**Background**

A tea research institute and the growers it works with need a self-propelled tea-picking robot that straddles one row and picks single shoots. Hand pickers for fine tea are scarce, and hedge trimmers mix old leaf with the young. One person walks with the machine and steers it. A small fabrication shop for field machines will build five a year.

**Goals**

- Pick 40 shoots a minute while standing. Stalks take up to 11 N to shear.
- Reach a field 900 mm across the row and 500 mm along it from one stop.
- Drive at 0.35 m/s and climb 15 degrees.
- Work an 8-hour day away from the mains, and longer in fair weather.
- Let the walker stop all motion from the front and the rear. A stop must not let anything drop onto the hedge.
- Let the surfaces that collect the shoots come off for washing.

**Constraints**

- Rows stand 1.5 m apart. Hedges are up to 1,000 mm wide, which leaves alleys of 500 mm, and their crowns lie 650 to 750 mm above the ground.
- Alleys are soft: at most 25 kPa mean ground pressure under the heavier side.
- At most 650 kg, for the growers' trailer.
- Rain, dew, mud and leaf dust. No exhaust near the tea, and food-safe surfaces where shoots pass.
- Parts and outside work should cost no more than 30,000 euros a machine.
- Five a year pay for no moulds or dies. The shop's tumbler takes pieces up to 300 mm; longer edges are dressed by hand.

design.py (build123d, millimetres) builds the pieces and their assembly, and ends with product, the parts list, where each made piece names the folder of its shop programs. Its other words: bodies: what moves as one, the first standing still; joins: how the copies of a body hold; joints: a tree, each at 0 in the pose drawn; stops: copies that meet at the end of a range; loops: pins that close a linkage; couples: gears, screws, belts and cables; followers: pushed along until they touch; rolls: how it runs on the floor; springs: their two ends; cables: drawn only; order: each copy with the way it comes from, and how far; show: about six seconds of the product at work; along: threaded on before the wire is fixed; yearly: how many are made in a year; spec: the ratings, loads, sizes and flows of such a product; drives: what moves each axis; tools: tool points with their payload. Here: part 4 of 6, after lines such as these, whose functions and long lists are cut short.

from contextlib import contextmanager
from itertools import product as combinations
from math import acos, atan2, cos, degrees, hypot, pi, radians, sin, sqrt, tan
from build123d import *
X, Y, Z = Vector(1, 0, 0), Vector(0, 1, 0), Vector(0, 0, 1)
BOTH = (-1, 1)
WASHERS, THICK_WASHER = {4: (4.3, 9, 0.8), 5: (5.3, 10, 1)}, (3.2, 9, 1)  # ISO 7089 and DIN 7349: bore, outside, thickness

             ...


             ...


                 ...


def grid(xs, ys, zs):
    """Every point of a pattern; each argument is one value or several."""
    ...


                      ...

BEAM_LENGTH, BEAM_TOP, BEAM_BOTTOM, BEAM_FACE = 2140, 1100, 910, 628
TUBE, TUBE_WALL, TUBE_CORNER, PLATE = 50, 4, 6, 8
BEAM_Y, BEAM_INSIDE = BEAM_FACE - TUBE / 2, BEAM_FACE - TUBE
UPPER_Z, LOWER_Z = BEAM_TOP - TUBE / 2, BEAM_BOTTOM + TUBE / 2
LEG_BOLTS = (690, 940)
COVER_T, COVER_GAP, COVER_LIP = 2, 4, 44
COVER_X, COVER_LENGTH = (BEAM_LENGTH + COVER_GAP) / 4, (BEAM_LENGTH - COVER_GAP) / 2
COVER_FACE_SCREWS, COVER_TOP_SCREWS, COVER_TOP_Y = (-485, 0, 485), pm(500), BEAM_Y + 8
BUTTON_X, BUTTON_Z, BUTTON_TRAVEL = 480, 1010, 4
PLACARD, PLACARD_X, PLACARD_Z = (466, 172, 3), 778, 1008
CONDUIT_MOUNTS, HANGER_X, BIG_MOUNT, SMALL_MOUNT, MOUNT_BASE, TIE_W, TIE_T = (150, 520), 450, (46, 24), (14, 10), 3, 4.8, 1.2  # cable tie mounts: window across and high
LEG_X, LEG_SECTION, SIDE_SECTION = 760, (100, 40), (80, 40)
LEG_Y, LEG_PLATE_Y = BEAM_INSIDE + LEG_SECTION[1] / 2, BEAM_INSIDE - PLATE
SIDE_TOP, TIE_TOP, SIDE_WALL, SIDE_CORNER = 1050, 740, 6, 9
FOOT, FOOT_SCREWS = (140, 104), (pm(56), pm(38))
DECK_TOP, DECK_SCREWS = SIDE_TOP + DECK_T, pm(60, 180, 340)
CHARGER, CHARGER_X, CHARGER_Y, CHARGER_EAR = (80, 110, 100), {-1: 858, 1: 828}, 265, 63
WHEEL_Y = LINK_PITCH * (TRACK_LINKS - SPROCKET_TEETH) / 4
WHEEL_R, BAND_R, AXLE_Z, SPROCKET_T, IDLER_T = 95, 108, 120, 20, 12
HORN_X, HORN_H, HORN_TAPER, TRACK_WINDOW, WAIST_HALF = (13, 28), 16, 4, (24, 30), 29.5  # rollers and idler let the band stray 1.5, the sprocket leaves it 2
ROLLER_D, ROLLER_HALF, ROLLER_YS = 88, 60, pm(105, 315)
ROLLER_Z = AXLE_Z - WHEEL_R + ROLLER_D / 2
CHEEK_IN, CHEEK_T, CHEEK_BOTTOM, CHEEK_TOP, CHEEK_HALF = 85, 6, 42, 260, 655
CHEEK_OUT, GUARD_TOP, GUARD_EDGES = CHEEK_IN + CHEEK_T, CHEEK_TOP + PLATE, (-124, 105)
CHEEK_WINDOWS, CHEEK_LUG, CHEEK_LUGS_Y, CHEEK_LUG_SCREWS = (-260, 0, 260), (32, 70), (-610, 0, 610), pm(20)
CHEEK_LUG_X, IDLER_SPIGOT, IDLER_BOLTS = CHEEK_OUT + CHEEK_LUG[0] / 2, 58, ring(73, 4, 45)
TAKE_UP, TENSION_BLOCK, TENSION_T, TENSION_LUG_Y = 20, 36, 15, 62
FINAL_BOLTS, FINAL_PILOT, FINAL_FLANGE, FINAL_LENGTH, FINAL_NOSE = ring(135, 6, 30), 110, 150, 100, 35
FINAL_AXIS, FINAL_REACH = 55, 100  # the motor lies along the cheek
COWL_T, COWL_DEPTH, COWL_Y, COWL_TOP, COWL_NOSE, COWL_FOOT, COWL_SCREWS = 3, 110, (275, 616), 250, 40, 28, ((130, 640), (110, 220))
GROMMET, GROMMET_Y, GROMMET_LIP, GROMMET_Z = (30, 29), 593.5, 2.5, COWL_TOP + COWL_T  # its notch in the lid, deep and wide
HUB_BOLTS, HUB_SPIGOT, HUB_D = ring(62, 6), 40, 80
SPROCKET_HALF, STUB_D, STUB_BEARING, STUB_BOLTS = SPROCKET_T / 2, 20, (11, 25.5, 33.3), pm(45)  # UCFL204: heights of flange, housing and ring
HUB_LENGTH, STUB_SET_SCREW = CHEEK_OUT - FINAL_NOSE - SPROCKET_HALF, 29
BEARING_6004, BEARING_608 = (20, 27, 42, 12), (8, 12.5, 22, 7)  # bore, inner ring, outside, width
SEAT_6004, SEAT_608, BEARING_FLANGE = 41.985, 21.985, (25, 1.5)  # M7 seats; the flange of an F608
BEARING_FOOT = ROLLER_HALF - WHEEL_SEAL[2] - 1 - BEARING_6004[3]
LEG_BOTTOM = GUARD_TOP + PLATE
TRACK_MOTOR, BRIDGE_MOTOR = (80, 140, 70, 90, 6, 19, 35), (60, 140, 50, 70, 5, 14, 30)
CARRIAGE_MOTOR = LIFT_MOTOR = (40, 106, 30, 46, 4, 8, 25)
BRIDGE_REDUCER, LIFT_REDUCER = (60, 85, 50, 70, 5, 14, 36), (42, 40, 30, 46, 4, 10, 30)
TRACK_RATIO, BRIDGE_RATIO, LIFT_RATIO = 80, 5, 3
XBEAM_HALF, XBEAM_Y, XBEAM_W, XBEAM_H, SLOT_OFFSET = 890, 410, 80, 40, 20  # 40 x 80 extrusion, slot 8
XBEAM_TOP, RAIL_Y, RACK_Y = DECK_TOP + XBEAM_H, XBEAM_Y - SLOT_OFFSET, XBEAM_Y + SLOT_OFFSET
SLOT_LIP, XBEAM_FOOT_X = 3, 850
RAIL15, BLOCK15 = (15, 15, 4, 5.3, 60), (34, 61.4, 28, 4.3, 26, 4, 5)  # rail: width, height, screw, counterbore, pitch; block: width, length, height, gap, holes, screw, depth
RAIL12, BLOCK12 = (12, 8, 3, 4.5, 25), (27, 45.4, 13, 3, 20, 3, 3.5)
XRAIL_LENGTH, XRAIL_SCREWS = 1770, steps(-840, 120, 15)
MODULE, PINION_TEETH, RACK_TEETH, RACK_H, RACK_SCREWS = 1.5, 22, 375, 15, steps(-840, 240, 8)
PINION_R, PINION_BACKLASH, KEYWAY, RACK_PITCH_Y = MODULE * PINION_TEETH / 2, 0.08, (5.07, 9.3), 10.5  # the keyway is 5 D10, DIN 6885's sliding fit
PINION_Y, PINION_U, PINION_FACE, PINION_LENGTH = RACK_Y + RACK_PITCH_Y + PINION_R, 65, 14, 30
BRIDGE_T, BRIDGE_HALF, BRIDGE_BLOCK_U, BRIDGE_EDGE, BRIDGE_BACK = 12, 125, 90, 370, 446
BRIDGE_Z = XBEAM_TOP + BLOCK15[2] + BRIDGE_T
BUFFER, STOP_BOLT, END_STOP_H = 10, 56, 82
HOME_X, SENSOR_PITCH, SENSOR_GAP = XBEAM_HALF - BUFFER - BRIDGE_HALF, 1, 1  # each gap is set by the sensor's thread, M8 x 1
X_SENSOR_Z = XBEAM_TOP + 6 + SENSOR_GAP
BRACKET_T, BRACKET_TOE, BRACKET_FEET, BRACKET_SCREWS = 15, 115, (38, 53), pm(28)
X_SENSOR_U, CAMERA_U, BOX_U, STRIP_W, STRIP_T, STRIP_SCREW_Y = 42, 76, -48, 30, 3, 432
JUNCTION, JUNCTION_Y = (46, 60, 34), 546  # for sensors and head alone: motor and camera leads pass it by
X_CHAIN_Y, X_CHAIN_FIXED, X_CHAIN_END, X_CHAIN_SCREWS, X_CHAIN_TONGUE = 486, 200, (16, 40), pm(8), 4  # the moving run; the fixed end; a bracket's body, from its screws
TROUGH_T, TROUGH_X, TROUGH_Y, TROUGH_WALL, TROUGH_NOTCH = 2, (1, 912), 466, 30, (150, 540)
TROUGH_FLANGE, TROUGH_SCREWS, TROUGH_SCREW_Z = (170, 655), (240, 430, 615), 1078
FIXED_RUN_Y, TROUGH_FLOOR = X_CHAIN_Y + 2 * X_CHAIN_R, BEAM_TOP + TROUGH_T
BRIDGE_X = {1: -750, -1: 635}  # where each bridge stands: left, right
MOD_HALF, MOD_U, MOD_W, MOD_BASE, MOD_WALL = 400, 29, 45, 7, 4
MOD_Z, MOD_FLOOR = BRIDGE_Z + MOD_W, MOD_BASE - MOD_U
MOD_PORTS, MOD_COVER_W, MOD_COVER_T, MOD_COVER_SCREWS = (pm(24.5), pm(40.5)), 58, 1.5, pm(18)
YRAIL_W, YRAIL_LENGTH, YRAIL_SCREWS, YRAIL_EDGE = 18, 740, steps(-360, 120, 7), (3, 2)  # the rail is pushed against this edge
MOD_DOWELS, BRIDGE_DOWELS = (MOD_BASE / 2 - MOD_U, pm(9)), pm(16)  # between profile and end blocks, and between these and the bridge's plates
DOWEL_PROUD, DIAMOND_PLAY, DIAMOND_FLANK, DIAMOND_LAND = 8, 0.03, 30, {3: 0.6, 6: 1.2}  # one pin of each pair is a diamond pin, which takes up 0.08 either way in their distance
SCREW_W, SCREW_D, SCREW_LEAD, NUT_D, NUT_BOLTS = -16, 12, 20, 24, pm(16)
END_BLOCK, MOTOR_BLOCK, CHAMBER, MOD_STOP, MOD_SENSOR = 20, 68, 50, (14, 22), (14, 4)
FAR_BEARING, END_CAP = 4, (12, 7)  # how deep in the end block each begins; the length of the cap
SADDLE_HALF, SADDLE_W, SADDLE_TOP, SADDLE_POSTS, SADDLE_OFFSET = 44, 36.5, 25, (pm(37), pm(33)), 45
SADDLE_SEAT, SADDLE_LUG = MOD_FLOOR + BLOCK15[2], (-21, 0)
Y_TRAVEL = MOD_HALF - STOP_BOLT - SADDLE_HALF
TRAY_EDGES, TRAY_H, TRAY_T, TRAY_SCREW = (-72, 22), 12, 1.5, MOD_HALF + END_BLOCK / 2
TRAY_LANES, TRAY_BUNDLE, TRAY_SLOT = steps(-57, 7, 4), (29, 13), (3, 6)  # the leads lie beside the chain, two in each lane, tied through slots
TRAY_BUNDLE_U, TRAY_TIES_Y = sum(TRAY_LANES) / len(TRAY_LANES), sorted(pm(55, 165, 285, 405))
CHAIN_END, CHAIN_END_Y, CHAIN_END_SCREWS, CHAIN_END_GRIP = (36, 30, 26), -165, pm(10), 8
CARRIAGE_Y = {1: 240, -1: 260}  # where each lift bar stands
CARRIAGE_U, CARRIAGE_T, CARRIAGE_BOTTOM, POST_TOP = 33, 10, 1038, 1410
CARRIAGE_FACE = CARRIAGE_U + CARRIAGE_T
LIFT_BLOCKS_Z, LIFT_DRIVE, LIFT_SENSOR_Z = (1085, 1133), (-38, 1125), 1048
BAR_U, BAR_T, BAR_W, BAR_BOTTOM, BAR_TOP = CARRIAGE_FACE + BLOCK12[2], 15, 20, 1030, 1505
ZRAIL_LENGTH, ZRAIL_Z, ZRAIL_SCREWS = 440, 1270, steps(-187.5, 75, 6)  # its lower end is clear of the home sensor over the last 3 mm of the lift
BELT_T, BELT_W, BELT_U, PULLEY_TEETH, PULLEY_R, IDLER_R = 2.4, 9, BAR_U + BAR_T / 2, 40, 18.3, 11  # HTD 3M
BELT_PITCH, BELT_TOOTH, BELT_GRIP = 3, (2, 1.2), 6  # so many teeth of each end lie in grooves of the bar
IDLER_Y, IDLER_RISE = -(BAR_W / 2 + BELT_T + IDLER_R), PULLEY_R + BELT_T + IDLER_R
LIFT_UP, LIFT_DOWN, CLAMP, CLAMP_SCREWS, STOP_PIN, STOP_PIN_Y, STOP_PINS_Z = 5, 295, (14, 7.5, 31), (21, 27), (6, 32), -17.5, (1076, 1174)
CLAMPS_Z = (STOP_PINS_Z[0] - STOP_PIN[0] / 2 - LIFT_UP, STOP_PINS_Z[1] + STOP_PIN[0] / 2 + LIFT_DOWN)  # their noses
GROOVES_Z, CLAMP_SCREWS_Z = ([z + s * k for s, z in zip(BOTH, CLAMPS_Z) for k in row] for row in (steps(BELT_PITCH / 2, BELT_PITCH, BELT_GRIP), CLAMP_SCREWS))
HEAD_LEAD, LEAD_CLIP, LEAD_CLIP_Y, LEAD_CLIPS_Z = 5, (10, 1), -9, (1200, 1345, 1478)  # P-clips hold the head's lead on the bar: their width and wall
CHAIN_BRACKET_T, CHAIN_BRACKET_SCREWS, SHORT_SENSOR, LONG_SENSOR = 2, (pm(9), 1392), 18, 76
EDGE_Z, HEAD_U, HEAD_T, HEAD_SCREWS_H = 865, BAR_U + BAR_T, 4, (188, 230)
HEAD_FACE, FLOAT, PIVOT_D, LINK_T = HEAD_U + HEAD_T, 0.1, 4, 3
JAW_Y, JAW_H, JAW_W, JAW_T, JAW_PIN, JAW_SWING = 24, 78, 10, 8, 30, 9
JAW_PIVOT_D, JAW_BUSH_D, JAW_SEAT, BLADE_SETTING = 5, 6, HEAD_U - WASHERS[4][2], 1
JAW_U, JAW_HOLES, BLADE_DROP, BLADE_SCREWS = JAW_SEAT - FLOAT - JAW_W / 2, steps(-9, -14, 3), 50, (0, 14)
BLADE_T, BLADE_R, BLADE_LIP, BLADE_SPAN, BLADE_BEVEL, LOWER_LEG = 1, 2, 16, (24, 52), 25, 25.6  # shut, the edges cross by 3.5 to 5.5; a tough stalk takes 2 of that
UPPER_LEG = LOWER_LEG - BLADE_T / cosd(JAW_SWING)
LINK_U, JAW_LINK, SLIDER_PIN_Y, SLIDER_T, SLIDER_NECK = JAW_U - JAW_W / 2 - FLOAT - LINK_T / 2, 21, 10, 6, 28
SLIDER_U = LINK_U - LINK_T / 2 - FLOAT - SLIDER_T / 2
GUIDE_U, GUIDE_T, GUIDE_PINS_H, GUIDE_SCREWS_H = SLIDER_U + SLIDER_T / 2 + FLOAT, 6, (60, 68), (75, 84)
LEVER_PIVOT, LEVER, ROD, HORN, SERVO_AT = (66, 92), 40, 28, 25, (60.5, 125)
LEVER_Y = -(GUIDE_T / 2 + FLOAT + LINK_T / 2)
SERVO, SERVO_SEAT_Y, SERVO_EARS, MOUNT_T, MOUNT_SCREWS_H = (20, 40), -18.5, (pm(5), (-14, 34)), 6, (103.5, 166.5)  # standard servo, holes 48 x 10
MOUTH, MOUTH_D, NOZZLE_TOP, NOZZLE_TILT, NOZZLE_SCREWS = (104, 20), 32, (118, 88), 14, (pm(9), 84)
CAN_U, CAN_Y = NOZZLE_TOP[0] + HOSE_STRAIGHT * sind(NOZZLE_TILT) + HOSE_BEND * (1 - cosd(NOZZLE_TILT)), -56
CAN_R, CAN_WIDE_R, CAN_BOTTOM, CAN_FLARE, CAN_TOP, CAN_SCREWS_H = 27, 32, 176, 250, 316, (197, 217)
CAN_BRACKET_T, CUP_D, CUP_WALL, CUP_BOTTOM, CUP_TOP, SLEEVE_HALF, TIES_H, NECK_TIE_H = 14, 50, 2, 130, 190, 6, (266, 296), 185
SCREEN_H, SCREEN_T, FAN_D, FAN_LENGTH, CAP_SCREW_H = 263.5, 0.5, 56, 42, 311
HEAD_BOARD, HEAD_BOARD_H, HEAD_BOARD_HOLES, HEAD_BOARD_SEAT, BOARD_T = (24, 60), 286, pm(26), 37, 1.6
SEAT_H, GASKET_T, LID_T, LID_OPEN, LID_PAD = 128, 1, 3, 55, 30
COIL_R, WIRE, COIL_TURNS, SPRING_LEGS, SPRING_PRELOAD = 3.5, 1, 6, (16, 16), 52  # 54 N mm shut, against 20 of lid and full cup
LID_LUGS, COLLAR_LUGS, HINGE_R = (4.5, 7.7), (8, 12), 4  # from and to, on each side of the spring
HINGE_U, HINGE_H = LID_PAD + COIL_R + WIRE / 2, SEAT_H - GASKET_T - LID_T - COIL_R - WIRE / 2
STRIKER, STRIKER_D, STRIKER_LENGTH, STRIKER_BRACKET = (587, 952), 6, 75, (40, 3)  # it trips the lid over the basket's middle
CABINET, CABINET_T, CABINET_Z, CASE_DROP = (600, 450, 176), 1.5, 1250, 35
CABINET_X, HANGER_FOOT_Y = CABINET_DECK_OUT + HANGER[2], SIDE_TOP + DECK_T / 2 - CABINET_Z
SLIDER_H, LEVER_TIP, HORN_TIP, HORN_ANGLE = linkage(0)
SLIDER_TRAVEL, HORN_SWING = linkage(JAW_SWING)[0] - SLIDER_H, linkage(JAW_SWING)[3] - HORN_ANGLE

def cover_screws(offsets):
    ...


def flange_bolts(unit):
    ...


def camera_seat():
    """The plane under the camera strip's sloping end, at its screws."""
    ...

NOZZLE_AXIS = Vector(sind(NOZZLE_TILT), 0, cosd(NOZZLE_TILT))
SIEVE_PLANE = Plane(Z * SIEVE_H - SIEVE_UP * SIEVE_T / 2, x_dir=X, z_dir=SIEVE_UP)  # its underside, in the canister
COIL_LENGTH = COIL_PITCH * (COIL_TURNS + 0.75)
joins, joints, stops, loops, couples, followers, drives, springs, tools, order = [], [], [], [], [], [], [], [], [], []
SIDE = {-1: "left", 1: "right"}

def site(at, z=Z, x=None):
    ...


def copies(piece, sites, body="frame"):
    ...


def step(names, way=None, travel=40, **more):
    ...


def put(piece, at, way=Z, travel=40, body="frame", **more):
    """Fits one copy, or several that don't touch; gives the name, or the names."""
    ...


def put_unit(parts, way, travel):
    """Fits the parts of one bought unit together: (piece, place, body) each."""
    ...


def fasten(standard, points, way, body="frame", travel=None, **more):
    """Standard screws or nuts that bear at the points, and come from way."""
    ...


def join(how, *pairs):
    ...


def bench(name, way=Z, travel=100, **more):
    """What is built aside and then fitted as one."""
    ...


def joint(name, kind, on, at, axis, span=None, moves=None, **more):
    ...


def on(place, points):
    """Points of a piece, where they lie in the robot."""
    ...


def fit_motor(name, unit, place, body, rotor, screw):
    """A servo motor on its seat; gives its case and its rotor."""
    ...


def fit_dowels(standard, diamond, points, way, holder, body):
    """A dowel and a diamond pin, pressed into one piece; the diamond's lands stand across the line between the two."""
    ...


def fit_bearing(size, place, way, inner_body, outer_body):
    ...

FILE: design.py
# ---- Track units
def fit_wheel(name, centre, inward, idler=False):
    """A roller or idler with its bearings, seals, axle and sleeves."""
    place = site(centre, X)
    with bench(name, inward, 200):
        wheel = rim_piece = put("Idler hub" if idler else "Roller", place, body=name)
        put("Axle", place, X, 160)
        for way in (-X, X):
            at = lambda z: site(centre + way * z, way, Z)
            _, outer = fit_bearing("6004", at(BEARING_FOOT), way, "frame", name)
            join("press", (outer, wheel), (put("Wheel seal", at(ROLLER_HALF), way, 40, name), wheel))
            put("Axle sleeve", at(BEARING_FOOT + BEARING_6004[3]), way, 40)
            if idler:
                rim_piece = put("Idler disc", at(WAIST_HALF), way, 60, name)
                fasten("ISO4762 M6x25", on(at(WAIST_HALF), level(IDLER_BOLTS, IDLER_T)), way, name)
    joint(name, "hinge", "frame", centre, X)
    return rim_piece


rolling = []


def fit_track(s):
    name, out, middle = f"{SIDE[s]} track", X * s, Vector(s * LEG_X, 0, 0)
    rear, front, rotor = middle + (0, WHEEL_Y, AXLE_Z), middle + (0, -WHEEL_Y, AXLE_Z), name + " rotor"

    def fit_cheek(piece, way):
        cheek = put(piece, middle + way * (CHEEK_IN + CHEEK_T / 2), -Z)
        join("weld", (put("Tension lug", site(front + way * (CHEEK_OUT + 10) + Y * TENSION_LUG_Y, Y, X), way), cheek))
        return cheek

    def screw_axles(way):
        put("Tension block", site(front + way * CHEEK_OUT, way, Y), way)
        fasten("ISO4762 M10x40", [front + way * (CHEEK_OUT + TENSION_T)], way)
        fasten("ISO4762 M10x25", grid(middle.X + way.X * CHEEK_OUT, ROLLER_YS, ROLLER_Z), way)
        line = front + way * (CHEEK_OUT + 10)
        fasten("ISO4032 M8", [line + Y * (TENSION_LUG_Y + 6)], Y)
        fasten("ISO4017 M8x70", [line + Y * (TENSION_BLOCK / 2 + 70)], Y)

    with bench(name, out, 300):
        guard = put("Track guard", site(middle + Z * CHEEK_TOP, Z, out))
        join("weld", (fit_cheek("Track cheek", out), guard))
        seat, bevel = site(rear + out * CHEEK_OUT, out, -Y), rear + out * (CHEEK_OUT + FINAL_AXIS)
        _, output, sun = put_unit([("Final drive", seat, "frame"), ("Final drive output", site(seat.position, out, Z), name), ("Final drive input", site(bevel, -Y, X), rotor)], out, 50)
        fasten("ISO4762 M6x16", on(seat, level(FINAL_BOLTS, 10)), out)
        motor = fit_motor("Track", TRACK_MOTOR, site(bevel - Y * FINAL_REACH, -Y, X), "frame", rotor, "ISO4762 M6x20")
        put("Sprocket hub", site(rear + out * SPROCKET_HALF, out, Z), -out, 30, name)
        sprocket = put("Sprocket", site(rear, out, Z), -out, 150, name)
        fasten("ISO4762 M8x80", on(site(rear, out, Z), level(HUB_BOLTS, -SPROCKET_HALF)), -out, name, 170)
        wheels = {f"{SIDE[s]} roller {k}": fit_wheel(f"{SIDE[s]} roller {k}", middle + (0, y, ROLLER_Z), -out) for k, y in enumerate(sorted(ROLLER_YS), 1)}
        wheels[f"{SIDE[s]} idler"] = fit_wheel(f"{SIDE[s]} idler", front, -out, idler=True)
        screw_axles(out)
        band = put("Rubber track", middle + Z * AXLE_Z, None, in_place="wound")  # from the inner side, with the idler drawn back
        lugs = grid(middle.X - s * CHEEK_LUG_X, CHEEK_LUGS_Y, CHEEK_TOP - PLATE)
        with bench(name + " cheek", -out, 60):
            cheek = fit_cheek("Inner cheek", -out)
            join("weld", *[(lug, cheek) for lug in put("Cheek lug", lugs, -out)])
        screw_axles(-out)
        fasten("ISO4762 M8x16", [p + Y * y for p in lugs for y in CHEEK_LUG_SCREWS], -Z)
        inner = site(rear - out * CHEEK_OUT, -out, Z)
        put_unit([("Flange bearing", inner, "frame"), ("Flange bearing ring", inner, name)], -out, 45)
        fasten("ISO4762 M10x20", on(inner, grid(STUB_BOLTS, 0, STUB_BEARING[0])), -out)
        fasten("ISO4026 M6x6", on(inner, [(STUB_D / 2 + 6, 0, STUB_SET_SCREW)]), Z, name)
        with bench(name + " cowl", out, 120):
            put(f"{SIDE[s].title()} cowl", site(middle + out * (CHEEK_OUT + COWL_DEPTH), -out, Y * -s))
            put("Cowl grommet", site(middle + out * CHEEK_OUT + (0, GROMMET_Y, GROMMET_Z + COWL_T * (s < 0)), Z * s, out), -out, 40)
        fasten("ISO4762 M6x10", grid(middle.X + s * (CHEEK_OUT + COWL_T), *COWL_SCREWS), out)
    join("clamp", (sun, motor[1]))
    joint(name, "hinge", "frame", rear, X)
    couples.append({"follows": rotor, "drive": name, "ratio": s * TRACK_RATIO, "between": [sun, output], "unit": True})
    couples.extend({"follows": wheel, "drive": name, "between": [copy, sprocket], "belt": band} for wheel, copy in wheels.items())
    drives.append({"joint": name, "by": motor, "rated": 165, "peak": 300, "speed": 225, "brake": True})  # 2.39 N m x 80 x 0.88, the peak set in the drive; a slope of 15 degrees takes 110
    rolling.append([name, sprocket])


# ---- Gantry
rear_legs, rear_posts = {}, {}


def fit_side_frame(s):
    x, out = s * LEG_X, X * s
    with bench(f"{SIDE[s]} side frame"):
        beam = put("Side beam", site((x, 0, SIDE_TOP - SIDE_SECTION[0] / 2), Y, Z))
        legs = []
        for k in BOTH:
            head = put("Leg head", site((x, k * (LEG_PLATE_Y + PLATE / 2), BEAM_BOTTOM), Z, out), Y * k)
            leg = put("Leg", site((x, k * LEG_Y, (BEAM_BOTTOM + LEG_BOTTOM) / 2), Z, X * -k), Y * k)
            gusset = put("Shelf gusset" if (s, k) == (1, -1) else "Gusset", site((x, k * (LEG_Y + (LEG_SECTION[1] + PLATE) / 2), BEAM_BOTTOM), Z, out), Y * k)
            foot = put("Foot", (x, k * LEG_Y, GUARD_TOP), -Z)
            join("weld", (head, beam), (leg, head), (gusset, leg), (foot, leg))
            legs.append(leg)
        tie = put("Tie beam", site((x, 0, TIE_TOP - SIDE_SECTION[0] / 2), Y, Z), out, 80)
        join("weld", *[(tie, leg) for leg in legs])
        rear_legs[s] = legs[-1]
    fasten("ISO4762 M8x16", grid([x + k for k in FOOT_SCREWS[0]], pm(*(LEG_Y + y for y in FOOT_SCREWS[1])), LEG_BOTTOM), Z)


def fit_cross_beam(k):
    out = Y * k
    with bench(f"{'front' if k < 0 else 'rear'} beam", out):
        tubes = [put(piece, site((0, k * BEAM_Y, z), X * -k, Z), Z) for piece, z in (("Lower tube", LOWER_Z), ("Upper tube", UPPER_Z))]
        for s in BOTH:
            end = put("Beam end", site((s * (BEAM_LENGTH - PLATE) / 2, k * BEAM_Y, (BEAM_TOP + BEAM_BOTTOM) / 2), X, Y), X * s)
            join("weld", *[(end, tube) for tube in tubes])
    fasten("ISO4762 M12x30", grid(pm(*LEG_BOLTS), k * (BEAM_INSIDE + TUBE_WALL), (LOWER_Z, UPPER_Z)), out, travel=80)
    fasten("ISO10511 M12", grid(pm(*LEG_BOLTS), k * LEG_PLATE_Y, (LOWER_Z, UPPER_Z)), -out, travel=22)


def fit_covers(k):
    out, face = Y * k, k * (BEAM_FACE + COVER_T)
    name, seat = f"{'front' if k < 0 else 'rear'} stop", site((-k * BUTTON_X, face, BUTTON_Z), out, X)
    put("Beam cover", site((k * COVER_X, face, BEAM_BOTTOM), -out, X * k), out, 60)
    with bench(name + " cover", out, 60):
        cover = put("Button cover", site((-k * COVER_X, face, BEAM_BOTTOM), -out, X * k))
        base, button = put_unit([("Stop button base", seat, "frame"), ("Stop button", seat, name)], out, 50)
        put("Button nut", site(seat.position - out * COVER_T, -out), -out, 45)
        if k < 0:
            join("glue", (put("Placard", site((PLACARD_X, face, PLACARD_Z), out, X), out), cover))
    fasten("ISO7380 M4x8", grid(cover_screws(COVER_FACE_SCREWS), face, LOWER_Z), out)
    fasten("ISO7380 M4x8", grid(cover_screws(COVER_TOP_SCREWS), k * COVER_TOP_Y, BEAM_TOP + COVER_T), Z)
    joint(name, "slide", "frame", seat.position, -out, (0, BUTTON_TRAVEL), holds_by=[button, base])
    stops.extend({"joint": name, "at": at, "between": [button, base]} for at in (0, BUTTON_TRAVEL))

def fit_deck(s):
    put("Cabinet deck" if s > 0 else "Deck", site((s * LEG_X, 0, SIDE_TOP), Z, X * s))
    fasten("ISO4762 M6x30", grid(s * LEG_X, DECK_SCREWS, DECK_TOP), Z)
    for y in pm(CHARGER_Y) if s < 0 else [CHARGER_Y]:
        put("Solar charger", site((s * CHARGER_X[s], y, SIDE_TOP), -Z, X), -Z)
        fasten("ISO4762 M5x12", grid(s * CHARGER_X[s], [y + k for k in pm(CHARGER_EAR)], SIDE_TOP - 3), -Z)


def fit_striker(s):
    """Set along the front X beam's slots, so that the lid is open when the bridge comes home."""
    x, t, face = s * STRIKER[0], STRIKER_BRACKET[1], XBEAM_W / 2 - XBEAM_Y
    put("Slot nut", [site(p, -Z, X) for p in grid(x, (-RAIL_Y, -RACK_Y), DECK_TOP + SLOT_LIP)], X * s, XBEAM_HALF - STRIKER[0] + 20)
    put("Striker bracket", (x, -XBEAM_Y, DECK_TOP - t), -Z)
    fasten("ISO4762 M6x12", grid(x, (-RAIL_Y, -RACK_Y), DECK_TOP - t), -Z)
    put("Striker", site((x, face, STRIKER[1]), Y), Y)
    fasten("ISO7380 M3x10", [(x, face - t, STRIKER[1])], -Y)


def fit_x_beam(k):
    """An extrusion with its rail, blocks and end stops; its ends lie on the decks and are bolted from below."""
    under = XBEAM_TOP - SLOT_LIP
    with bench(f"{'front' if k < 0 else 'rear'} X beam"):
        put("X beam", (0, k * XBEAM_Y, DECK_TOP + XBEAM_H / 2))
        put("Rail strip", (0, k * RAIL_Y, under), X, 2 * XBEAM_HALF)
        for s in BOTH:
            if k < 0:
                fit_striker(s)
            put("Slot nut", [site(p, -Z, X) for p in grid(s * XBEAM_FOOT_X, (k * RAIL_Y, k * RACK_Y), DECK_TOP + SLOT_LIP)], X * s, 60)
        put("X rail", (0, k * RAIL_Y, XBEAM_TOP))
        fasten("ISO4762 M4x20", grid(XRAIL_SCREWS, k * RAIL_Y, XBEAM_TOP + RAIL15[1] - RAIL15[3]), Z)
        if k < 0:
            put("Rail strip", (0, -RACK_Y, under), X, 2 * XBEAM_HALF)
            put("Rack", (0, -RACK_Y, XBEAM_TOP))
            fasten("ISO4762 M4x20", grid(RACK_SCREWS, -RACK_Y, XBEAM_TOP + RACK_H - RAIL15[3]), Z)
        for s in BOTH:
            x = s * (HOME_X - 3 - X_SENSOR_U)
            if k > 0:  # the home sensor sees this screw's head over the last 8 mm
                put("Slot nut", (x, RACK_Y, under), X * s, 200)
                fasten("ISO4762 M6x10", [(x, RACK_Y, XBEAM_TOP)], Z)
            for u in (BRIDGE_BLOCK_U, -BRIDGE_BLOCK_U):
                x = BRIDGE_X[-s] - s * u
                put("Guide block 15", site((x, k * RAIL_Y, XBEAM_TOP), Z, X * (-s if u > 0 else s)), X * s, XBEAM_HALF + 40 - abs(x), f"{SIDE[s]} bridge")
            end_stops[s, k] = put("End stop", (s * (XBEAM_HALF + PLATE / 2), k * XBEAM_Y, DECK_TOP + XBEAM_H / 2), X * s)
            fasten("ISO7380 M8x20", grid(s * (XBEAM_HALF + PLATE), (k * RAIL_Y, k * RACK_Y), DECK_TOP + XBEAM_H / 2), X * s)
    for s in BOTH:
        fasten("ISO4762 M6x30", grid(s * XBEAM_FOOT_X, (k * RAIL_Y, k * RACK_Y), SIDE_TOP), -Z, path=[Z * -200, X * s * 350])


def fit_trough(s):
    screws = [s * X_CHAIN_FIXED + x for x in X_CHAIN_SCREWS]
    with bench(f"{SIDE[s]} trough"):
        put(f"{SIDE[s].title()} trough", (0, 0, BEAM_TOP))
        put("X chain end", site((s * X_CHAIN_FIXED, FIXED_RUN_Y, TROUGH_FLOOR), Z, X * s))
        fasten("ISO7380 M4x12", grid(screws, FIXED_RUN_Y, TROUGH_FLOOR + X_CHAIN_TONGUE), Z)
        fasten("ISO10511 M4", grid(screws, FIXED_RUN_Y, BEAM_TOP), -Z)
    fasten("ISO7380 M4x8", grid([s * x for x in TROUGH_SCREWS], BEAM_INSIDE - TROUGH_T, TROUGH_SCREW_Z), -Y)


end_stops, inner_bolts = {}, {}


# ---- Arms; hand is +1 on the left arm, whose u points to +X
def in_head(hand, u, y, h):
    return Vector(BRIDGE_X[hand] + hand * u, CARRIAGE_Y[hand] + y, EDGE_Z + h)


def fit_head(hand):
    side, U = SIDE[-hand], X * hand
    lift, at = f"{side} lift", lambda u, y, h: in_head(hand, u, y, h)
    spot = lambda us, ys, hs: [at(*p) for p in grid(us, ys, hs)]
    origin = lambda u=0, y=0, h=0: site(at(u, y, h), Z, U)

    def pin(piece, point, way, body):
        put(piece, site(point, way), way, 20, body)

    def link(piece, a, b, normal, way, body, travel=20):
        return put(piece, site(a, normal, (b - a).normalized()), way, travel, body)

    put("Head plate", at(HEAD_U + HEAD_T / 2, 0, 0), U, 20, lift)
    fasten("ISO4762 M4x12", spot(HEAD_FACE, 0, HEAD_SCREWS_H), U, lift)
    put("Slider guide", origin(), -U, 30, lift)
    fasten("ISO4762 M3x10", spot(HEAD_FACE, 0, GUIDE_SCREWS_H), U, lift)

    # the servo's horn lifts the slider through the rod and the lever, and the links draw the jaws together
    cutter, rod, lever, slider = (f"{side} {name}" for name in ("cutter", "rod", "lever", "slider"))
    shaft, horn_tip, lever_tip, pivot = (at(u, LEVER_Y, h) for u, h in (SERVO_AT, HORN_TIP, LEVER_TIP, LEVER_PIVOT))
    with bench(f"{side} slider group", -U):
        slide = put("Slider", at(SLIDER_U, 0, SLIDER_H), body=slider)
        for k in BOTH:
            name, top = f"{side} link {k}", at(LINK_U, k * SLIDER_PIN_Y, SLIDER_H)
            link("Jaw link", top, at(LINK_U, k * JAW_Y, JAW_H - JAW_PIN), U, U, name)
            pin("Link pin", at(SLIDER_U + SLIDER_T / 2, k * SLIDER_PIN_Y, SLIDER_H), U, slider)
    guides = put("Slider pin", [site(p, -U) for p in spot(GUIDE_U, 0, GUIDE_PINS_H)], -U, 20, lift)
    joint(slider, "slide", lift, at(SLIDER_U, 0, SLIDER_H), Z, (0, SLIDER_TRAVEL))
    stops.extend({"joint": slider, "at": end, "between": [slide, guide]} for end, guide in zip((SLIDER_TRAVEL, 0), guides))
    for k in BOTH:
        jaw, out, hinge = f"{side} {'front' if k < 0 else 'rear'} jaw", Y * k, at(JAW_U, k * JAW_Y, JAW_H)
        fasten("ISO7089 M4", [at(HEAD_U, k * JAW_Y, JAW_H)], -U, lift, 2)
        with bench(jaw, out, 20):
            arm = put("Jaw", site(hinge, Z, U), body=jaw)
            join("press", (put("Jaw bush", site(hinge - U * JAW_W / 2, U), -U, 15, jaw), arm))
        pin("Jaw pin", at(JAW_SEAT, k * JAW_Y, JAW_H), -U, lift)
        fasten("ISO10511 M4", [at(HEAD_FACE, k * JAW_Y, JAW_H)], U, lift)
        pin("Link pin", at(JAW_U - JAW_W / 2, k * JAW_Y, JAW_H - JAW_PIN), -U, jaw)
        lower = k == -hand
        seat = hinge + out * JAW_T / 2 - Z * BLADE_DROP
        up, inward = Z * cosd(JAW_SWING) - out * sind(JAW_SWING), -out * cosd(JAW_SWING) - Z * sind(JAW_SWING)
        heel = seat - Z * (LOWER_LEG if lower else UPPER_LEG) - out * BLADE_R - up * (BLADE_T + BLADE_R)
        put("Lower blade" if lower else "Upper blade", site(heel, up, inward.cross(up)), out, 25, jaw)
        fasten("ISO4762 M3x8", [seat + out * BLADE_T + U * u for u in BLADE_SCREWS], out, jaw)
        joint(f"{side} link {k}", "hinge", slider, at(LINK_U, k * SLIDER_PIN_Y, SLIDER_H), X)
        joint(jaw, "hinge", lift, hinge, X * -k)
        loops.append({"between": [f"{side} link {k}", jaw], "at": at(LINK_U, k * JAW_Y, JAW_H - JAW_PIN), "axis": X})
    nozzle = put("Nozzle", origin(), U, 20, lift)
    fasten("TAPPING 2.9x13", spot(HEAD_U, *NOZZLE_SCREWS), -U, lift)
    link("Lever", pivot, lever_tip, Y, -Y, lever, 6)
    pin("Link pin", at(LEVER_PIVOT[0], -GUIDE_T / 2, LEVER_PIVOT[1]), -Y, lift)
    pin("Link pin", at(SLIDER_U, -GUIDE_T / 2, SLIDER_H + SLIDER_NECK), -Y, slider)
    with bench(f"{side} servo group", -U, 30):
        put("Servo mount", origin(0, SERVO_SEAT_Y - MOUNT_T / 2), body=lift)
        servo = put_unit([("Cutter servo", at(SERVO_AT[0], SERVO_SEAT_Y, SERVO_AT[1]), lift), ("Servo horn", site(shaft, Y, (horn_tip - shaft).normalized()), cutter)], Y, 40)
        fasten("ISO4762 M3x8", spot([SERVO_AT[0] + k for k in SERVO_EARS[0]], SERVO_SEAT_Y + 2.5, [SERVO_AT[1] + k for k in SERVO_EARS[1]]), Y, lift)
    fasten("ISO4762 M3x10", spot(HEAD_FACE, SERVO_SEAT_Y - MOUNT_T / 2, MOUNT_SCREWS_H), U, lift)
    beside = Y * (LINK_T + FLOAT)
    link("Rod", horn_tip + beside, lever_tip + beside, Y, Y, rod)
    pin("Link pin", horn_tip + Y * LINK_T / 2, Y, cutter)
    pin("Link pin", lever_tip + Y * LINK_T / 2, Y, lever)
    joint(cutter, "hinge", lift, shaft, Y * hand, (0, HORN_SWING))
    joint(rod, "hinge", cutter, horn_tip, Y)
    joint(lever, "hinge", lift, pivot, Y * hand)
    loops.append({"between": [rod, lever], "at": lever_tip, "axis": Y})
    loops.append({"between": [lever, slider], "type": "slot", "at": at(SLIDER_U, LEVER_Y, SLIDER_H + SLIDER_NECK), "axis": Y, "along": (lever_tip - pivot).normalized()})
    drives.append({"joint": cutter, "by": servo, "rated": 1.5, "peak": 3.8, "speed": 400})  # with dry pivots a stalk of 11 N takes 1.1 N m, and the lips' rub 0.2
    tools.append({"on": nozzle, "at": at(MOUTH[0], 0, 0), "payload_kg": 0.1})

    # suction path: nozzle, hose, sieve, screen, fan; the fan idles between cuts, so that a shoot which clings to the sieve drops too
    put("Canister bracket", origin(HEAD_FACE, CAN_Y), U, 20, lift)
    put("Hose", origin(), U * NOZZLE_AXIS.X + Z * NOZZLE_AXIS.Z, 16, lift)
    lid, fan, axis = f"{side} lid", f"{side} fan", origin(CAN_U, CAN_Y)
    with bench(f"{side} canister group", Z, 20):
        can = put(f"{side.title()} canister", at(CAN_U, CAN_Y, 0), body=lift)
        put("Screen", at(CAN_U, CAN_Y, SCREEN_H), Z, 60, lift)
        blower = put_unit([(piece, at(CAN_U, CAN_Y, SCREEN_H + SCREEN_T), body) for piece, body in (("Fan", lift), ("Fan rotor", fan))], Z, 60)
        put("Fan cap", axis, Z, 15, lift)
        for k in BOTH:
            fasten("TAPPING 2.9x9.5", [at(CAN_U + k * CAN_WIDE_R, CAN_Y, CAP_SCREW_H)], U * k, lift)
        ties = [put("Cable tie", site(at(CAN_U, CAN_Y, h), Z, -Y * hand), None, body=lift, in_place="tied") for h in TIES_H]
        ties.append(put("Neck tie", site(at(CAN_U, CAN_Y, NECK_TIE_H), Z, -X), None, body=lift, in_place="tied"))
        put("Head board", site(at(CAN_U, CAN_Y - HEAD_BOARD_SEAT, HEAD_BOARD_H), -Y, X), -Y, 20, lift)
        fasten("TAPPING 2.2x6.5", spot(CAN_U, CAN_Y - HEAD_BOARD_SEAT - BOARD_T, [HEAD_BOARD_H + k for k in HEAD_BOARD_HOLES]), -Y, lift)
        clip = put("Hose clip", origin(CAN_U, CAN_Y, CAN_BOTTOM), -Z, 15, lift)
    fasten("TAPPING 2.9x25", spot(HEAD_U, CAN_Y, CAN_SCREWS_H), -U, lift)
    put("Sieve", Location(at(CAN_U, CAN_Y, 0)) * SIEVE_PLANE.location, body=lift, path=[Z * -125, Y * -150])
    with bench(f"{side} cup group", path=[Z * -70, Y * -150]):
        cup = put("Cup", at(CAN_U, CAN_Y, CUP_BOTTOM), body=lift)
        collar = put("Cup collar", axis, -Z, 15, lift)
        with bench(f"{side} lid group", -Z, 20):
            flap = put("Lid", axis, body=lid)
            gasket = put("Gasket", at(CAN_U, CAN_Y, SEAT_H - GASKET_T), Z, 10, lid)
            hinge = at(CAN_U + HINGE_U, CAN_Y, HINGE_H)
            spring = put("Lid spring", site(hinge, Z, U), U, 25, lift)
        fasten("ISO4762 M3x30", [hinge - Y * COLLAR_LUGS[1]], -Y, lift)
        fasten("ISO10511 M3", [hinge + Y * COLLAR_LUGS[1]], Y, lift)  # run up to the lug, not tightened
    join("glue", (collar, cup), (gasket, flap))
    join("clamp", (clip, can), (clip, cup))
    join("tie", *[(tie, can) for tie in ties])
    joint(fan, "hinge", lift, at(CAN_U, CAN_Y, SCREEN_H), Z)
    drives.append({"joint": fan, "by": blower, "rated": 0.007, "peak": 0.015, "speed": 150000})
    joint(lid, "hinge", lift, hinge, -Y * hand, (0, LID_OPEN))
    stops.append({"joint": lid, "at": 0, "between": [gasket, collar]})  # a flap valve's seat: only the spring and the suction press it
    followers.append({"joint": lid, "between": [flap, f"Striker-{1 if hand > 0 else 2}"], "toward": -1})
    springs.append({"copy": spring, "from": [lid, hinge - U * SPRING_LEGS[0] + Z * COIL_R - Y * hand * COIL_LENGTH / 2], "to": [lift, hinge + Z * SPRING_LEGS[1] - U * COIL_R + Y * hand * COIL_LENGTH / 2]})


def fit_chain_end(at, body, screw):
    put("Chain end", at, Z, 20, body)
    fasten(screw, [at + (u, 0, CHAIN_END_GRIP) for u in CHAIN_END_SCREWS], Z, body, 40)


def fit_lift(hand):
    side, U, x0, y0 = SIDE[-hand], X * hand, BRIDGE_X[hand], CARRIAGE_Y[hand]
    carriage, lift, wheel = (f"{side} {name}" for name in ("carriage", "lift", "pulley"))
    at = lambda u, y, z: Vector(x0 + hand * u, y0 + y, z)
    spot = lambda us, ys, zs: [at(*p) for p in grid(us, ys, zs)]
    with bench(f"{side} carriage group", U, 200):
        plate = put("Carriage plate", at(CARRIAGE_U + CARRIAGE_T / 2, 0, 0), body=carriage)
        pins = fasten("ISO2338 6x32", spot(CARRIAGE_U, STOP_PIN_Y, STOP_PINS_Z), U, carriage)
        join("press", *[(pin, plate) for pin in pins])
        for z in LIFT_BLOCKS_Z:
            put("Guide block 12", site(at(BAR_U, 0, z), -U, Z), U, 30, carriage)
        seats = spot(CARRIAGE_U, pm(BLOCK12[4] / 2), [z + k for z in LIFT_BLOCKS_Z for k in pm(BLOCK12[4] / 2)])
        put("Thick washer", [site(p, -U) for p in seats], -U, 10, carriage)
        fasten("ISO4762 M3x14", [p - U * THICK_WASHER[2] for p in seats], -U, carriage)
        seat, rotor = site(at(CARRIAGE_U, *LIFT_DRIVE), -U, Y * hand), f"{side} lift rotor"
        _, output, sun = put_unit([("Lift reducer", seat, carriage), ("Lift reducer output", site(seat.position, -U, -Y), wheel), ("Lift reducer input", seat, rotor)], -U, 40)
        fasten("ISO4762 M4x16", on(seat, level(flange_bolts(LIFT_REDUCER), -CARRIAGE_T)), U, carriage)
        motor = fit_motor("Lift", LIFT_MOTOR, site(seat.position - U * LIFT_REDUCER[1], -U, -Z * hand), carriage, rotor, "ISO4762 M4x12")
        pulley = put("Pulley", site(at(BELT_U, *LIFT_DRIVE), -U, -Y), U, 30, wheel)
        fasten("ISO4026 M4x6", [at(BELT_U - 11, LIFT_DRIVE[0] - 10, LIFT_DRIVE[1])], -Y, wheel, 20)
        idlers = {}
        for k, name in zip(BOTH, ("lower", "upper")):
            name, z = f"{side} {name} idler", LIFT_DRIVE[1] + k * IDLER_RISE
            idlers[name] = put_unit([("Idler stud", site(at(CARRIAGE_FACE, IDLER_Y, z), U), carriage), ("Idler roller", site(at(BELT_U, IDLER_Y, z), U), name)], U, 40)[1]
            joint(name, "hinge", carriage, at(BELT_U, IDLER_Y, z), X)
        put("Short sensor", site(at(BAR_U - RAIL12[1] - SENSOR_GAP, 0, LIFT_SENSOR_Z), -U), -U, 30, carriage)
        fasten("ISO4035 M8x1", [at(CARRIAGE_U, 0, LIFT_SENSOR_Z)], -U, carriage, 10)
        put("Chain bracket", site(at(CARRIAGE_U, 0, CHAIN_BRACKET_SCREWS[1]), -U, -Y * hand), -U, 20, carriage)
        fasten("ISO4762 M4x10", spot(CARRIAGE_U - CHAIN_BRACKET_T, *CHAIN_BRACKET_SCREWS), -U, carriage)
        fit_chain_end(at(0, 0, POST_TOP), carriage, "ISO4762 M4x16")
        fasten("ISO10511 M4", spot(CHAIN_END_SCREWS, 0, POST_TOP - CHAIN_BRACKET_T), -Z, carriage)
    fasten("ISO4762 M4x20", spot(CARRIAGE_FACE, [y - SADDLE_OFFSET for y in SADDLE_POSTS[0]], [MOD_Z + w for w in SADDLE_POSTS[1]]), U, carriage)
    with bench(f"{side} lift group", -Z, BAR_TOP - CARRIAGE_BOTTOM + 10):
        put("Lift bar", at(BAR_U + BAR_T / 2, 0, 0), body=lift)
        put("Z rail", site(at(BAR_U, 0, ZRAIL_Z), -U, Z), -U, 20, lift)
        fasten("ISO4762 M3x10", spot(BAR_U - RAIL12[1] + RAIL12[3], 0, [ZRAIL_Z + z for z in ZRAIL_SCREWS]), -U, lift)
        fit_head(hand)
    belt, _ = step([copies(piece, at(BELT_U, 0, LIFT_DRIVE[1]), body)[0] for piece, body in (("Lift belt", lift), ("Belt loop", carriage))], in_place="threaded")
    clamps = put("Belt clamp", [site(at(BELT_U, -BAR_W / 2, z), Z * s, X * s) for s, z in zip(BOTH, CLAMPS_Z)], body=lift, path=[Y * -20, U * -8, Y * -150])
    fasten("ISO4762 M3x14", spot(BELT_U, -BAR_W / 2 - CLAMP[1], CLAMP_SCREWS_Z), -Y, lift)
    put("Lead clip", [site(p, U, -Z * hand) for p in spot(HEAD_U, 0, LEAD_CLIPS_Z)], U, 10, lift)
    fasten("ISO7380 M4x10", spot(HEAD_U + 2 * LEAD_CLIP[1], 0, LEAD_CLIPS_Z), U, lift)
    join("clamp", (sun, motor[1]))
    joint(lift, "slide", carriage, at(BAR_U, 0, LIFT_DRIVE[1]), Z, (-LIFT_DOWN, LIFT_UP))
    joint(wheel, "hinge", carriage, at(BELT_U, *LIFT_DRIVE), -U)
    stops.extend({"joint": lift, "at": end, "between": [clamp, pin]} for end, clamp, pin in zip((LIFT_UP, -LIFT_DOWN), clamps, pins))
    # the pulley's teeth drive the belt, whose clamped ends carry the bar; the idlers only roll on its back
    couples.append({"follows": wheel, "drive": lift, "ratio": hand * 360 / (PULLEY_TEETH * BELT_PITCH), "between": [pulley, belt]})
    couples.extend({"follows": name, "drive": lift, "between": [roller, belt], "friction": True} for name, roller in idlers.items())
    couples.append({"follows": rotor, "drive": wheel, "ratio": LIFT_RATIO, "between": [sun, output], "unit": True})
    drives.append({"joint": lift, "by": motor, "rated": 70, "peak": 210, "speed": 500, "brake": True})  # 0.48 N m x 3 x 0.95 on a pulley of 120 mm a turn


def fit_module(hand):
    """The Y slide with its screw, motor and brackets."""
    side, U, x0, y0 = SIDE[-hand], X * hand, BRIDGE_X[hand], CARRIAGE_Y[hand] - SADDLE_OFFSET
    bridge, carriage, spindle = (f"{side} {name}" for name in ("bridge", "carriage", "screw"))
    at = lambda u, y, w: Vector(x0 + hand * u, y, MOD_Z + w)
    spot = lambda us, ys, ws: [at(*p) for p in grid(us, ys, ws)]
    profile = put("Module profile", site(at(0, 0, 0), Z, U), body=bridge)
    for k in BOTH:
        fit_dowels("ISO2338 3x16", "Small diamond pin", spot(MOD_DOWELS[0], k * (MOD_HALF - DOWEL_PROUD), MOD_DOWELS[1]), Y * k, profile, bridge)
    put("Y rail", site(at(MOD_FLOOR, 0, YRAIL_W), U, Y), U, 60, bridge)
    fasten("ISO4762 M4x16", spot(MOD_FLOOR + RAIL15[1] - RAIL15[3], YRAIL_SCREWS, YRAIL_W), U, bridge, 60)
    put("Guide block 15", site(at(MOD_FLOOR, y0, YRAIL_W), U, Y), Y, MOD_HALF - y0 + 40, carriage)
    flange = at(0, y0 - hand * SADDLE_HALF, SCREW_W)
    with bench(f"{side} screw group", Y, 2 * MOD_HALF + 60):
        saddle = put("Saddle", site(at(0, y0, 0), Z, U), body=carriage)
        screw, nut = put_unit([("Ball screw", site(at(0, 0, SCREW_W), Y), spindle), ("Ball nut", site(flange, -Y * hand, X), carriage)], -Y * hand, 2 * MOD_HALF)
        fasten("ISO4762 M4x20", [flange - Y * hand * 10 + X * u for u in NUT_BOLTS], -Y * hand, carriage)
        floating, _ = fit_bearing("608", site(at(0, MOD_HALF + FAR_BEARING, SCREW_W), Y), Y, spindle, bridge)  # pressed on while the screw's driven end stands on an anvil
    fasten("ISO4762 M4x16", spot(SADDLE_SEAT + 12, [y0 + k for k in pm(BLOCK15[4] / 2)], [YRAIL_W + k for k in pm(BLOCK15[4] / 2)]), U, carriage, 40)
    put("Bridge bracket", [site(p, Z, U) for p in spot(0, pm(RAIL_Y), -MOD_W)], -U, 20, bridge)
    fasten("ISO4762 M5x16", spot(MOD_FLOOR, pm(RAIL_Y), BRACKET_SCREWS), U, bridge, 70)
    sunk, back = BEARING_608[3] - BEARING_FLANGE[1], -MOD_HALF - MOTOR_BLOCK
    with bench(f"{side} motor block group", -Y, 120):
        front = put("Motor block", at(0, -MOD_HALF, 0), body=bridge)
        fixed = [fit_bearing("F608", site(at(0, -MOD_HALF - sunk, SCREW_W), Y), Y, spindle, bridge)]
        ends = [put("Stop bolt", site(at(MOD_STOP[0], -MOD_HALF, MOD_STOP[1]), Y), Y, 12, bridge)]
    fasten("ISO4762 M4x80", spot(MOD_PORTS[0], back, MOD_PORTS[1]), -Y, bridge)
    put("Bearing spacer", site(at(0, -MOD_HALF - sunk, SCREW_W), -Y), -Y, 70, spindle)
    fixed.append(fit_bearing("F608", site(at(0, back + CHAMBER + sunk, SCREW_W), -Y), -Y, spindle, bridge))
    put("Bearing nut", site(at(0, back + CHAMBER - BEARING_FLANGE[1], SCREW_W), -Y), -Y, 60, spindle)
    coupling = put("Coupling", site(at(0, back + 11, SCREW_W), Y), -Y, 50, spindle)
    motor = fit_motor("Carriage", CARRIAGE_MOTOR, site(at(0, back, SCREW_W), -Y, X), bridge, spindle, "ISO4762 M4x12")
    with bench(f"{side} end block group", Y, 90):
        rear = put("End block", site(at(0, MOD_HALF + END_BLOCK * (hand < 0), 0), Z, -U), body=bridge)
        cap = put("End cap", site(at(0, MOD_HALF + END_CAP[0], SCREW_W), Y), Y, 12, bridge)
        ends.append(put("Stop bolt", site(at(MOD_STOP[0], MOD_HALF, MOD_STOP[1]), -Y), -Y, 12, bridge))
        put("Long sensor", site(at(MOD_SENSOR[0], MOD_HALF - STOP_BOLT + SENSOR_GAP, MOD_SENSOR[1]), Y), Y, 90, bridge)
        fasten("ISO4035 M8x1", [at(MOD_SENSOR[0], MOD_HALF, MOD_SENSOR[1])], -Y, bridge, STOP_BOLT + 5)
    fasten("ISO4762 M4x30", spot(MOD_PORTS[0], MOD_HALF + END_BLOCK, MOD_PORTS[1]), Y, bridge)
    join("press", *[(outer, front) for _, outer in fixed], (floating, screw), (cap, rear))
    join("clamp", (coupling, screw), (coupling, motor[1]))
    put("Module cover", at(MOD_U + MOD_COVER_T / 2, 0, 0), U, 20, bridge)
    fasten("ISO7380 M4x8", spot(MOD_U + MOD_COVER_T, pm(TRAY_SCREW), MOD_COVER_SCREWS), U, bridge)
    channel = put("Chain tray", site(at(0, 0, MOD_W), Z, U), Z, 20, bridge)
    fasten("ISO7380 M4x8", [at(0, TRAY_SCREW, MOD_W + TRAY_T)], Z, bridge)
    put("Small tie mount", site(at(0, -TRAY_SCREW, MOD_W + TRAY_T), Z, Y), Z, 15, bridge)
    fasten("ISO7380 M4x12", [at(0, -TRAY_SCREW, MOD_W + TRAY_T + MOUNT_BASE)], Z, bridge)
    ties = [site(p, Y, X) for p in spot(TRAY_BUNDLE_U, [y - TIE_W / 2 for y in TRAY_TIES_Y[1:]], MOD_W + (TRAY_BUNDLE[1] + TRAY_T) / 2)]
    join("tie", *[(tie, channel) for tie in put("Tray tie", ties, None, body=bridge, in_place="tied")])
    fit_chain_end(at(0, CHAIN_END_Y, MOD_W + TRAY_T), bridge, "ISO4762 M4x16")
    span = [s * Y_TRAVEL - y0 for s in BOTH]
    joint(carriage, "slide", bridge, at(SADDLE_SEAT, y0, YRAIL_W), Y, span)
    stops.extend({"joint": carriage, "at": end, "between": [saddle, bolt]} for end, bolt in zip(span, ends))
    couples.append({"follows": spindle, "drive": carriage, "ratio": 360 / SCREW_LEAD, "between": [screw, nut], "unit": True})
    drives.append({"joint": carriage, "by": motor, "rated": 135, "peak": 400, "speed": 1000, "brake": True})  # 0.48 N m on a lead of 20 mm


def fit_bridge(hand):
    side, U, x0 = SIDE[-hand], X * hand, BRIDGE_X[hand]
    bridge, wheel, rotor = (f"{side} {name}" for name in ("bridge", "pinion", "bridge rotor"))
    at = lambda u, y, z: Vector(x0 + hand * u, y, z)
    spot = lambda us, ys, zs: [at(*p) for p in grid(us, ys, zs)]
    middle, under = BRIDGE_Z - BRIDGE_T / 2, BRIDGE_Z - BRIDGE_T
    seat = site((x0 + PINION_U, -PINION_Y, BRIDGE_Z), Z, X)
    roll = degrees(seat.position.X / PINION_R) % (360 / PINION_TEETH)
    mesh = Y * cosd(roll) - X * sind(roll)

    def dowel(plate, k):
        fit_dowels("ISO2338 6x20", "Diamond pin", spot(BRIDGE_DOWELS, k * TRAY_SCREW, under), Z, plate, bridge)

    with bench(f"{side} bridge group", Z, 320):
        fit_module(hand)
        fit_lift(hand)
        with bench(f"{side} drive plate group", -Z, 220):
            dowel(put("Front plate", (x0, -RAIL_Y, middle), body=bridge), -1)
            _, output, sun = put_unit([("Bridge reducer", seat, bridge), ("Bridge reducer output", site(seat.position, Z, mesh), wheel), ("Bridge reducer input", seat, rotor)], Z, 50)
            fasten("ISO4762 M5x20", on(seat, level(flange_bolts(BRIDGE_REDUCER), -BRIDGE_T)), -Z, bridge)
            foot = seat.position + Z * (XBEAM_TOP + 1 - BRIDGE_Z)
            pinion = put("Pinion", site(foot, Z, mesh), -Z, 40, wheel)
            fasten("ISO4026 M4x6", [foot + Z * (PINION_LENGTH - 8) + Z.cross(mesh) * (BRIDGE_REDUCER[5] / 2 + 6)], Z.cross(mesh), wheel, 10)
        with bench(f"{side} rear plate group", -Z, 20):
            dowel(put("Rear plate", site(at(0, RAIL_Y, middle), Z * hand, U), body=bridge), 1)
        fasten("ISO4762 M5x20", spot([-u for u in BRACKET_FEET], pm(RAIL_Y), under), -Z, bridge)
        motor = fit_motor("Bridge", BRIDGE_MOTOR, site(seat.position + Z * BRIDGE_REDUCER[1], Z, X), bridge, rotor, "ISO4762 M5x16")
        buffers = put("Buffer", [site(p, -U) for p in spot(-BRIDGE_HALF, pm(RAIL_Y), middle)], -U, 12, bridge)
        inner_bolts[hand] = put("Stop bolt", [site(p, U) for p in spot(BRIDGE_HALF, pm(RAIL_Y), middle)], U, 12, bridge)[0]
        put("Long sensor", at(X_SENSOR_U, RACK_Y, X_SENSOR_Z), Z, 40, bridge)
        fasten("ISO4035 M8x1", [at(X_SENSOR_U, RACK_Y, BRIDGE_Z)], Z, bridge, LONG_SENSOR)
    fasten("ISO4762 M4x16", spot(pm(*(BRIDGE_BLOCK_U + k for k in pm(BLOCK15[4] / 2))), pm(*(RAIL_Y + k for k in pm(BLOCK15[4] / 2))), BRIDGE_Z), Z, bridge)
    strip = Location(at(CAMERA_U, STRIP_SCREW_Y, BRIDGE_Z))
    with bench(f"{side} camera group", Y, 30):
        put("Camera strip", strip, body=bridge)
        eye = Plane(strip * camera_seat().location)
        put("Stereo camera", eye.location, eye.z_dir, 20, bridge)
        fasten("ISO4762 M4x10", [eye.from_local_coords((x, 0, -STRIP_T)) for x in pm(8)], -eye.z_dir, bridge)
    fasten("ISO4762 M4x12", on(strip, grid(pm(8), 0, STRIP_T)), Z, bridge)
    join("clamp", (sun, motor[1]))
    home = -hand * HOME_X - x0
    meet = BRIDGE_X[-hand] - hand * 2 * (BRIDGE_HALF + STOP_BOLT) - x0
    # the inner end of the range is the other bridge, where it stands; with that one at home the whole stroke is 1148 mm
    joint(bridge, "slide", "frame", (x0, -RAIL_Y, under), X, (home, meet))
    joint(wheel, "hinge", bridge, seat.position, Z)
    stops.append({"joint": bridge, "at": home, "between": [buffers[0], end_stops[-hand, -1]]})
    meetings.append((bridge, meet, hand))
    couples.append({"follows": wheel, "drive": bridge, "ratio": degrees(1 / PINION_R), "between": [pinion, "Rack-1"]})
    couples.append({"follows": rotor, "drive": wheel, "ratio": BRIDGE_RATIO, "between": [sun, output], "unit": True})
    drives.append({"joint": bridge, "by": motor, "rated": 365, "peak": 1090, "speed": 1000, "brake": True})  # 1.27 N m x 5 x 0.95 on the pinion; the brake alone stops it in 30 mm


def fit_junction_box(hand):
    side, x = SIDE[-hand], BRIDGE_X[hand] + hand * BOX_U
    bridge, box = f"{side} bridge", Vector(x, JUNCTION_Y, BRIDGE_Z + STRIP_T)
    with bench(f"{side} box group", Z, 60):
        put("Box strip", (x, STRIP_SCREW_Y, BRIDGE_Z), body=bridge)
        put("X chain end", site((x, X_CHAIN_Y, BRIDGE_Z), -Z, X * -hand), -Z, 20, bridge)
        fasten("ISO7380 M4x8", grid([x + k for k in X_CHAIN_SCREWS], X_CHAIN_Y, BRIDGE_Z - X_CHAIN_TONGUE), -Z, bridge)
        put("Junction box", site(box, Z, X * hand), Z, 20, bridge)
        fasten("ISO4762 M4x6", [box + (0, y, 3) for y in pm(JUNCTION[1] / 2 + 6)], Z, bridge)
    fasten("ISO4762 M4x12", grid([x + k for k in pm(8)], STRIP_SCREW_Y, box.Z), Z, bridge)


meetings = []


# ---- Cabinet
CABINET_FRAME = Plane((CABINET_X, 0, CABINET_Z), x_dir=Y, z_dir=X)


def in_cabinet(x, y, z):
    return CABINET_FRAME.from_local_coords((x, y, z))
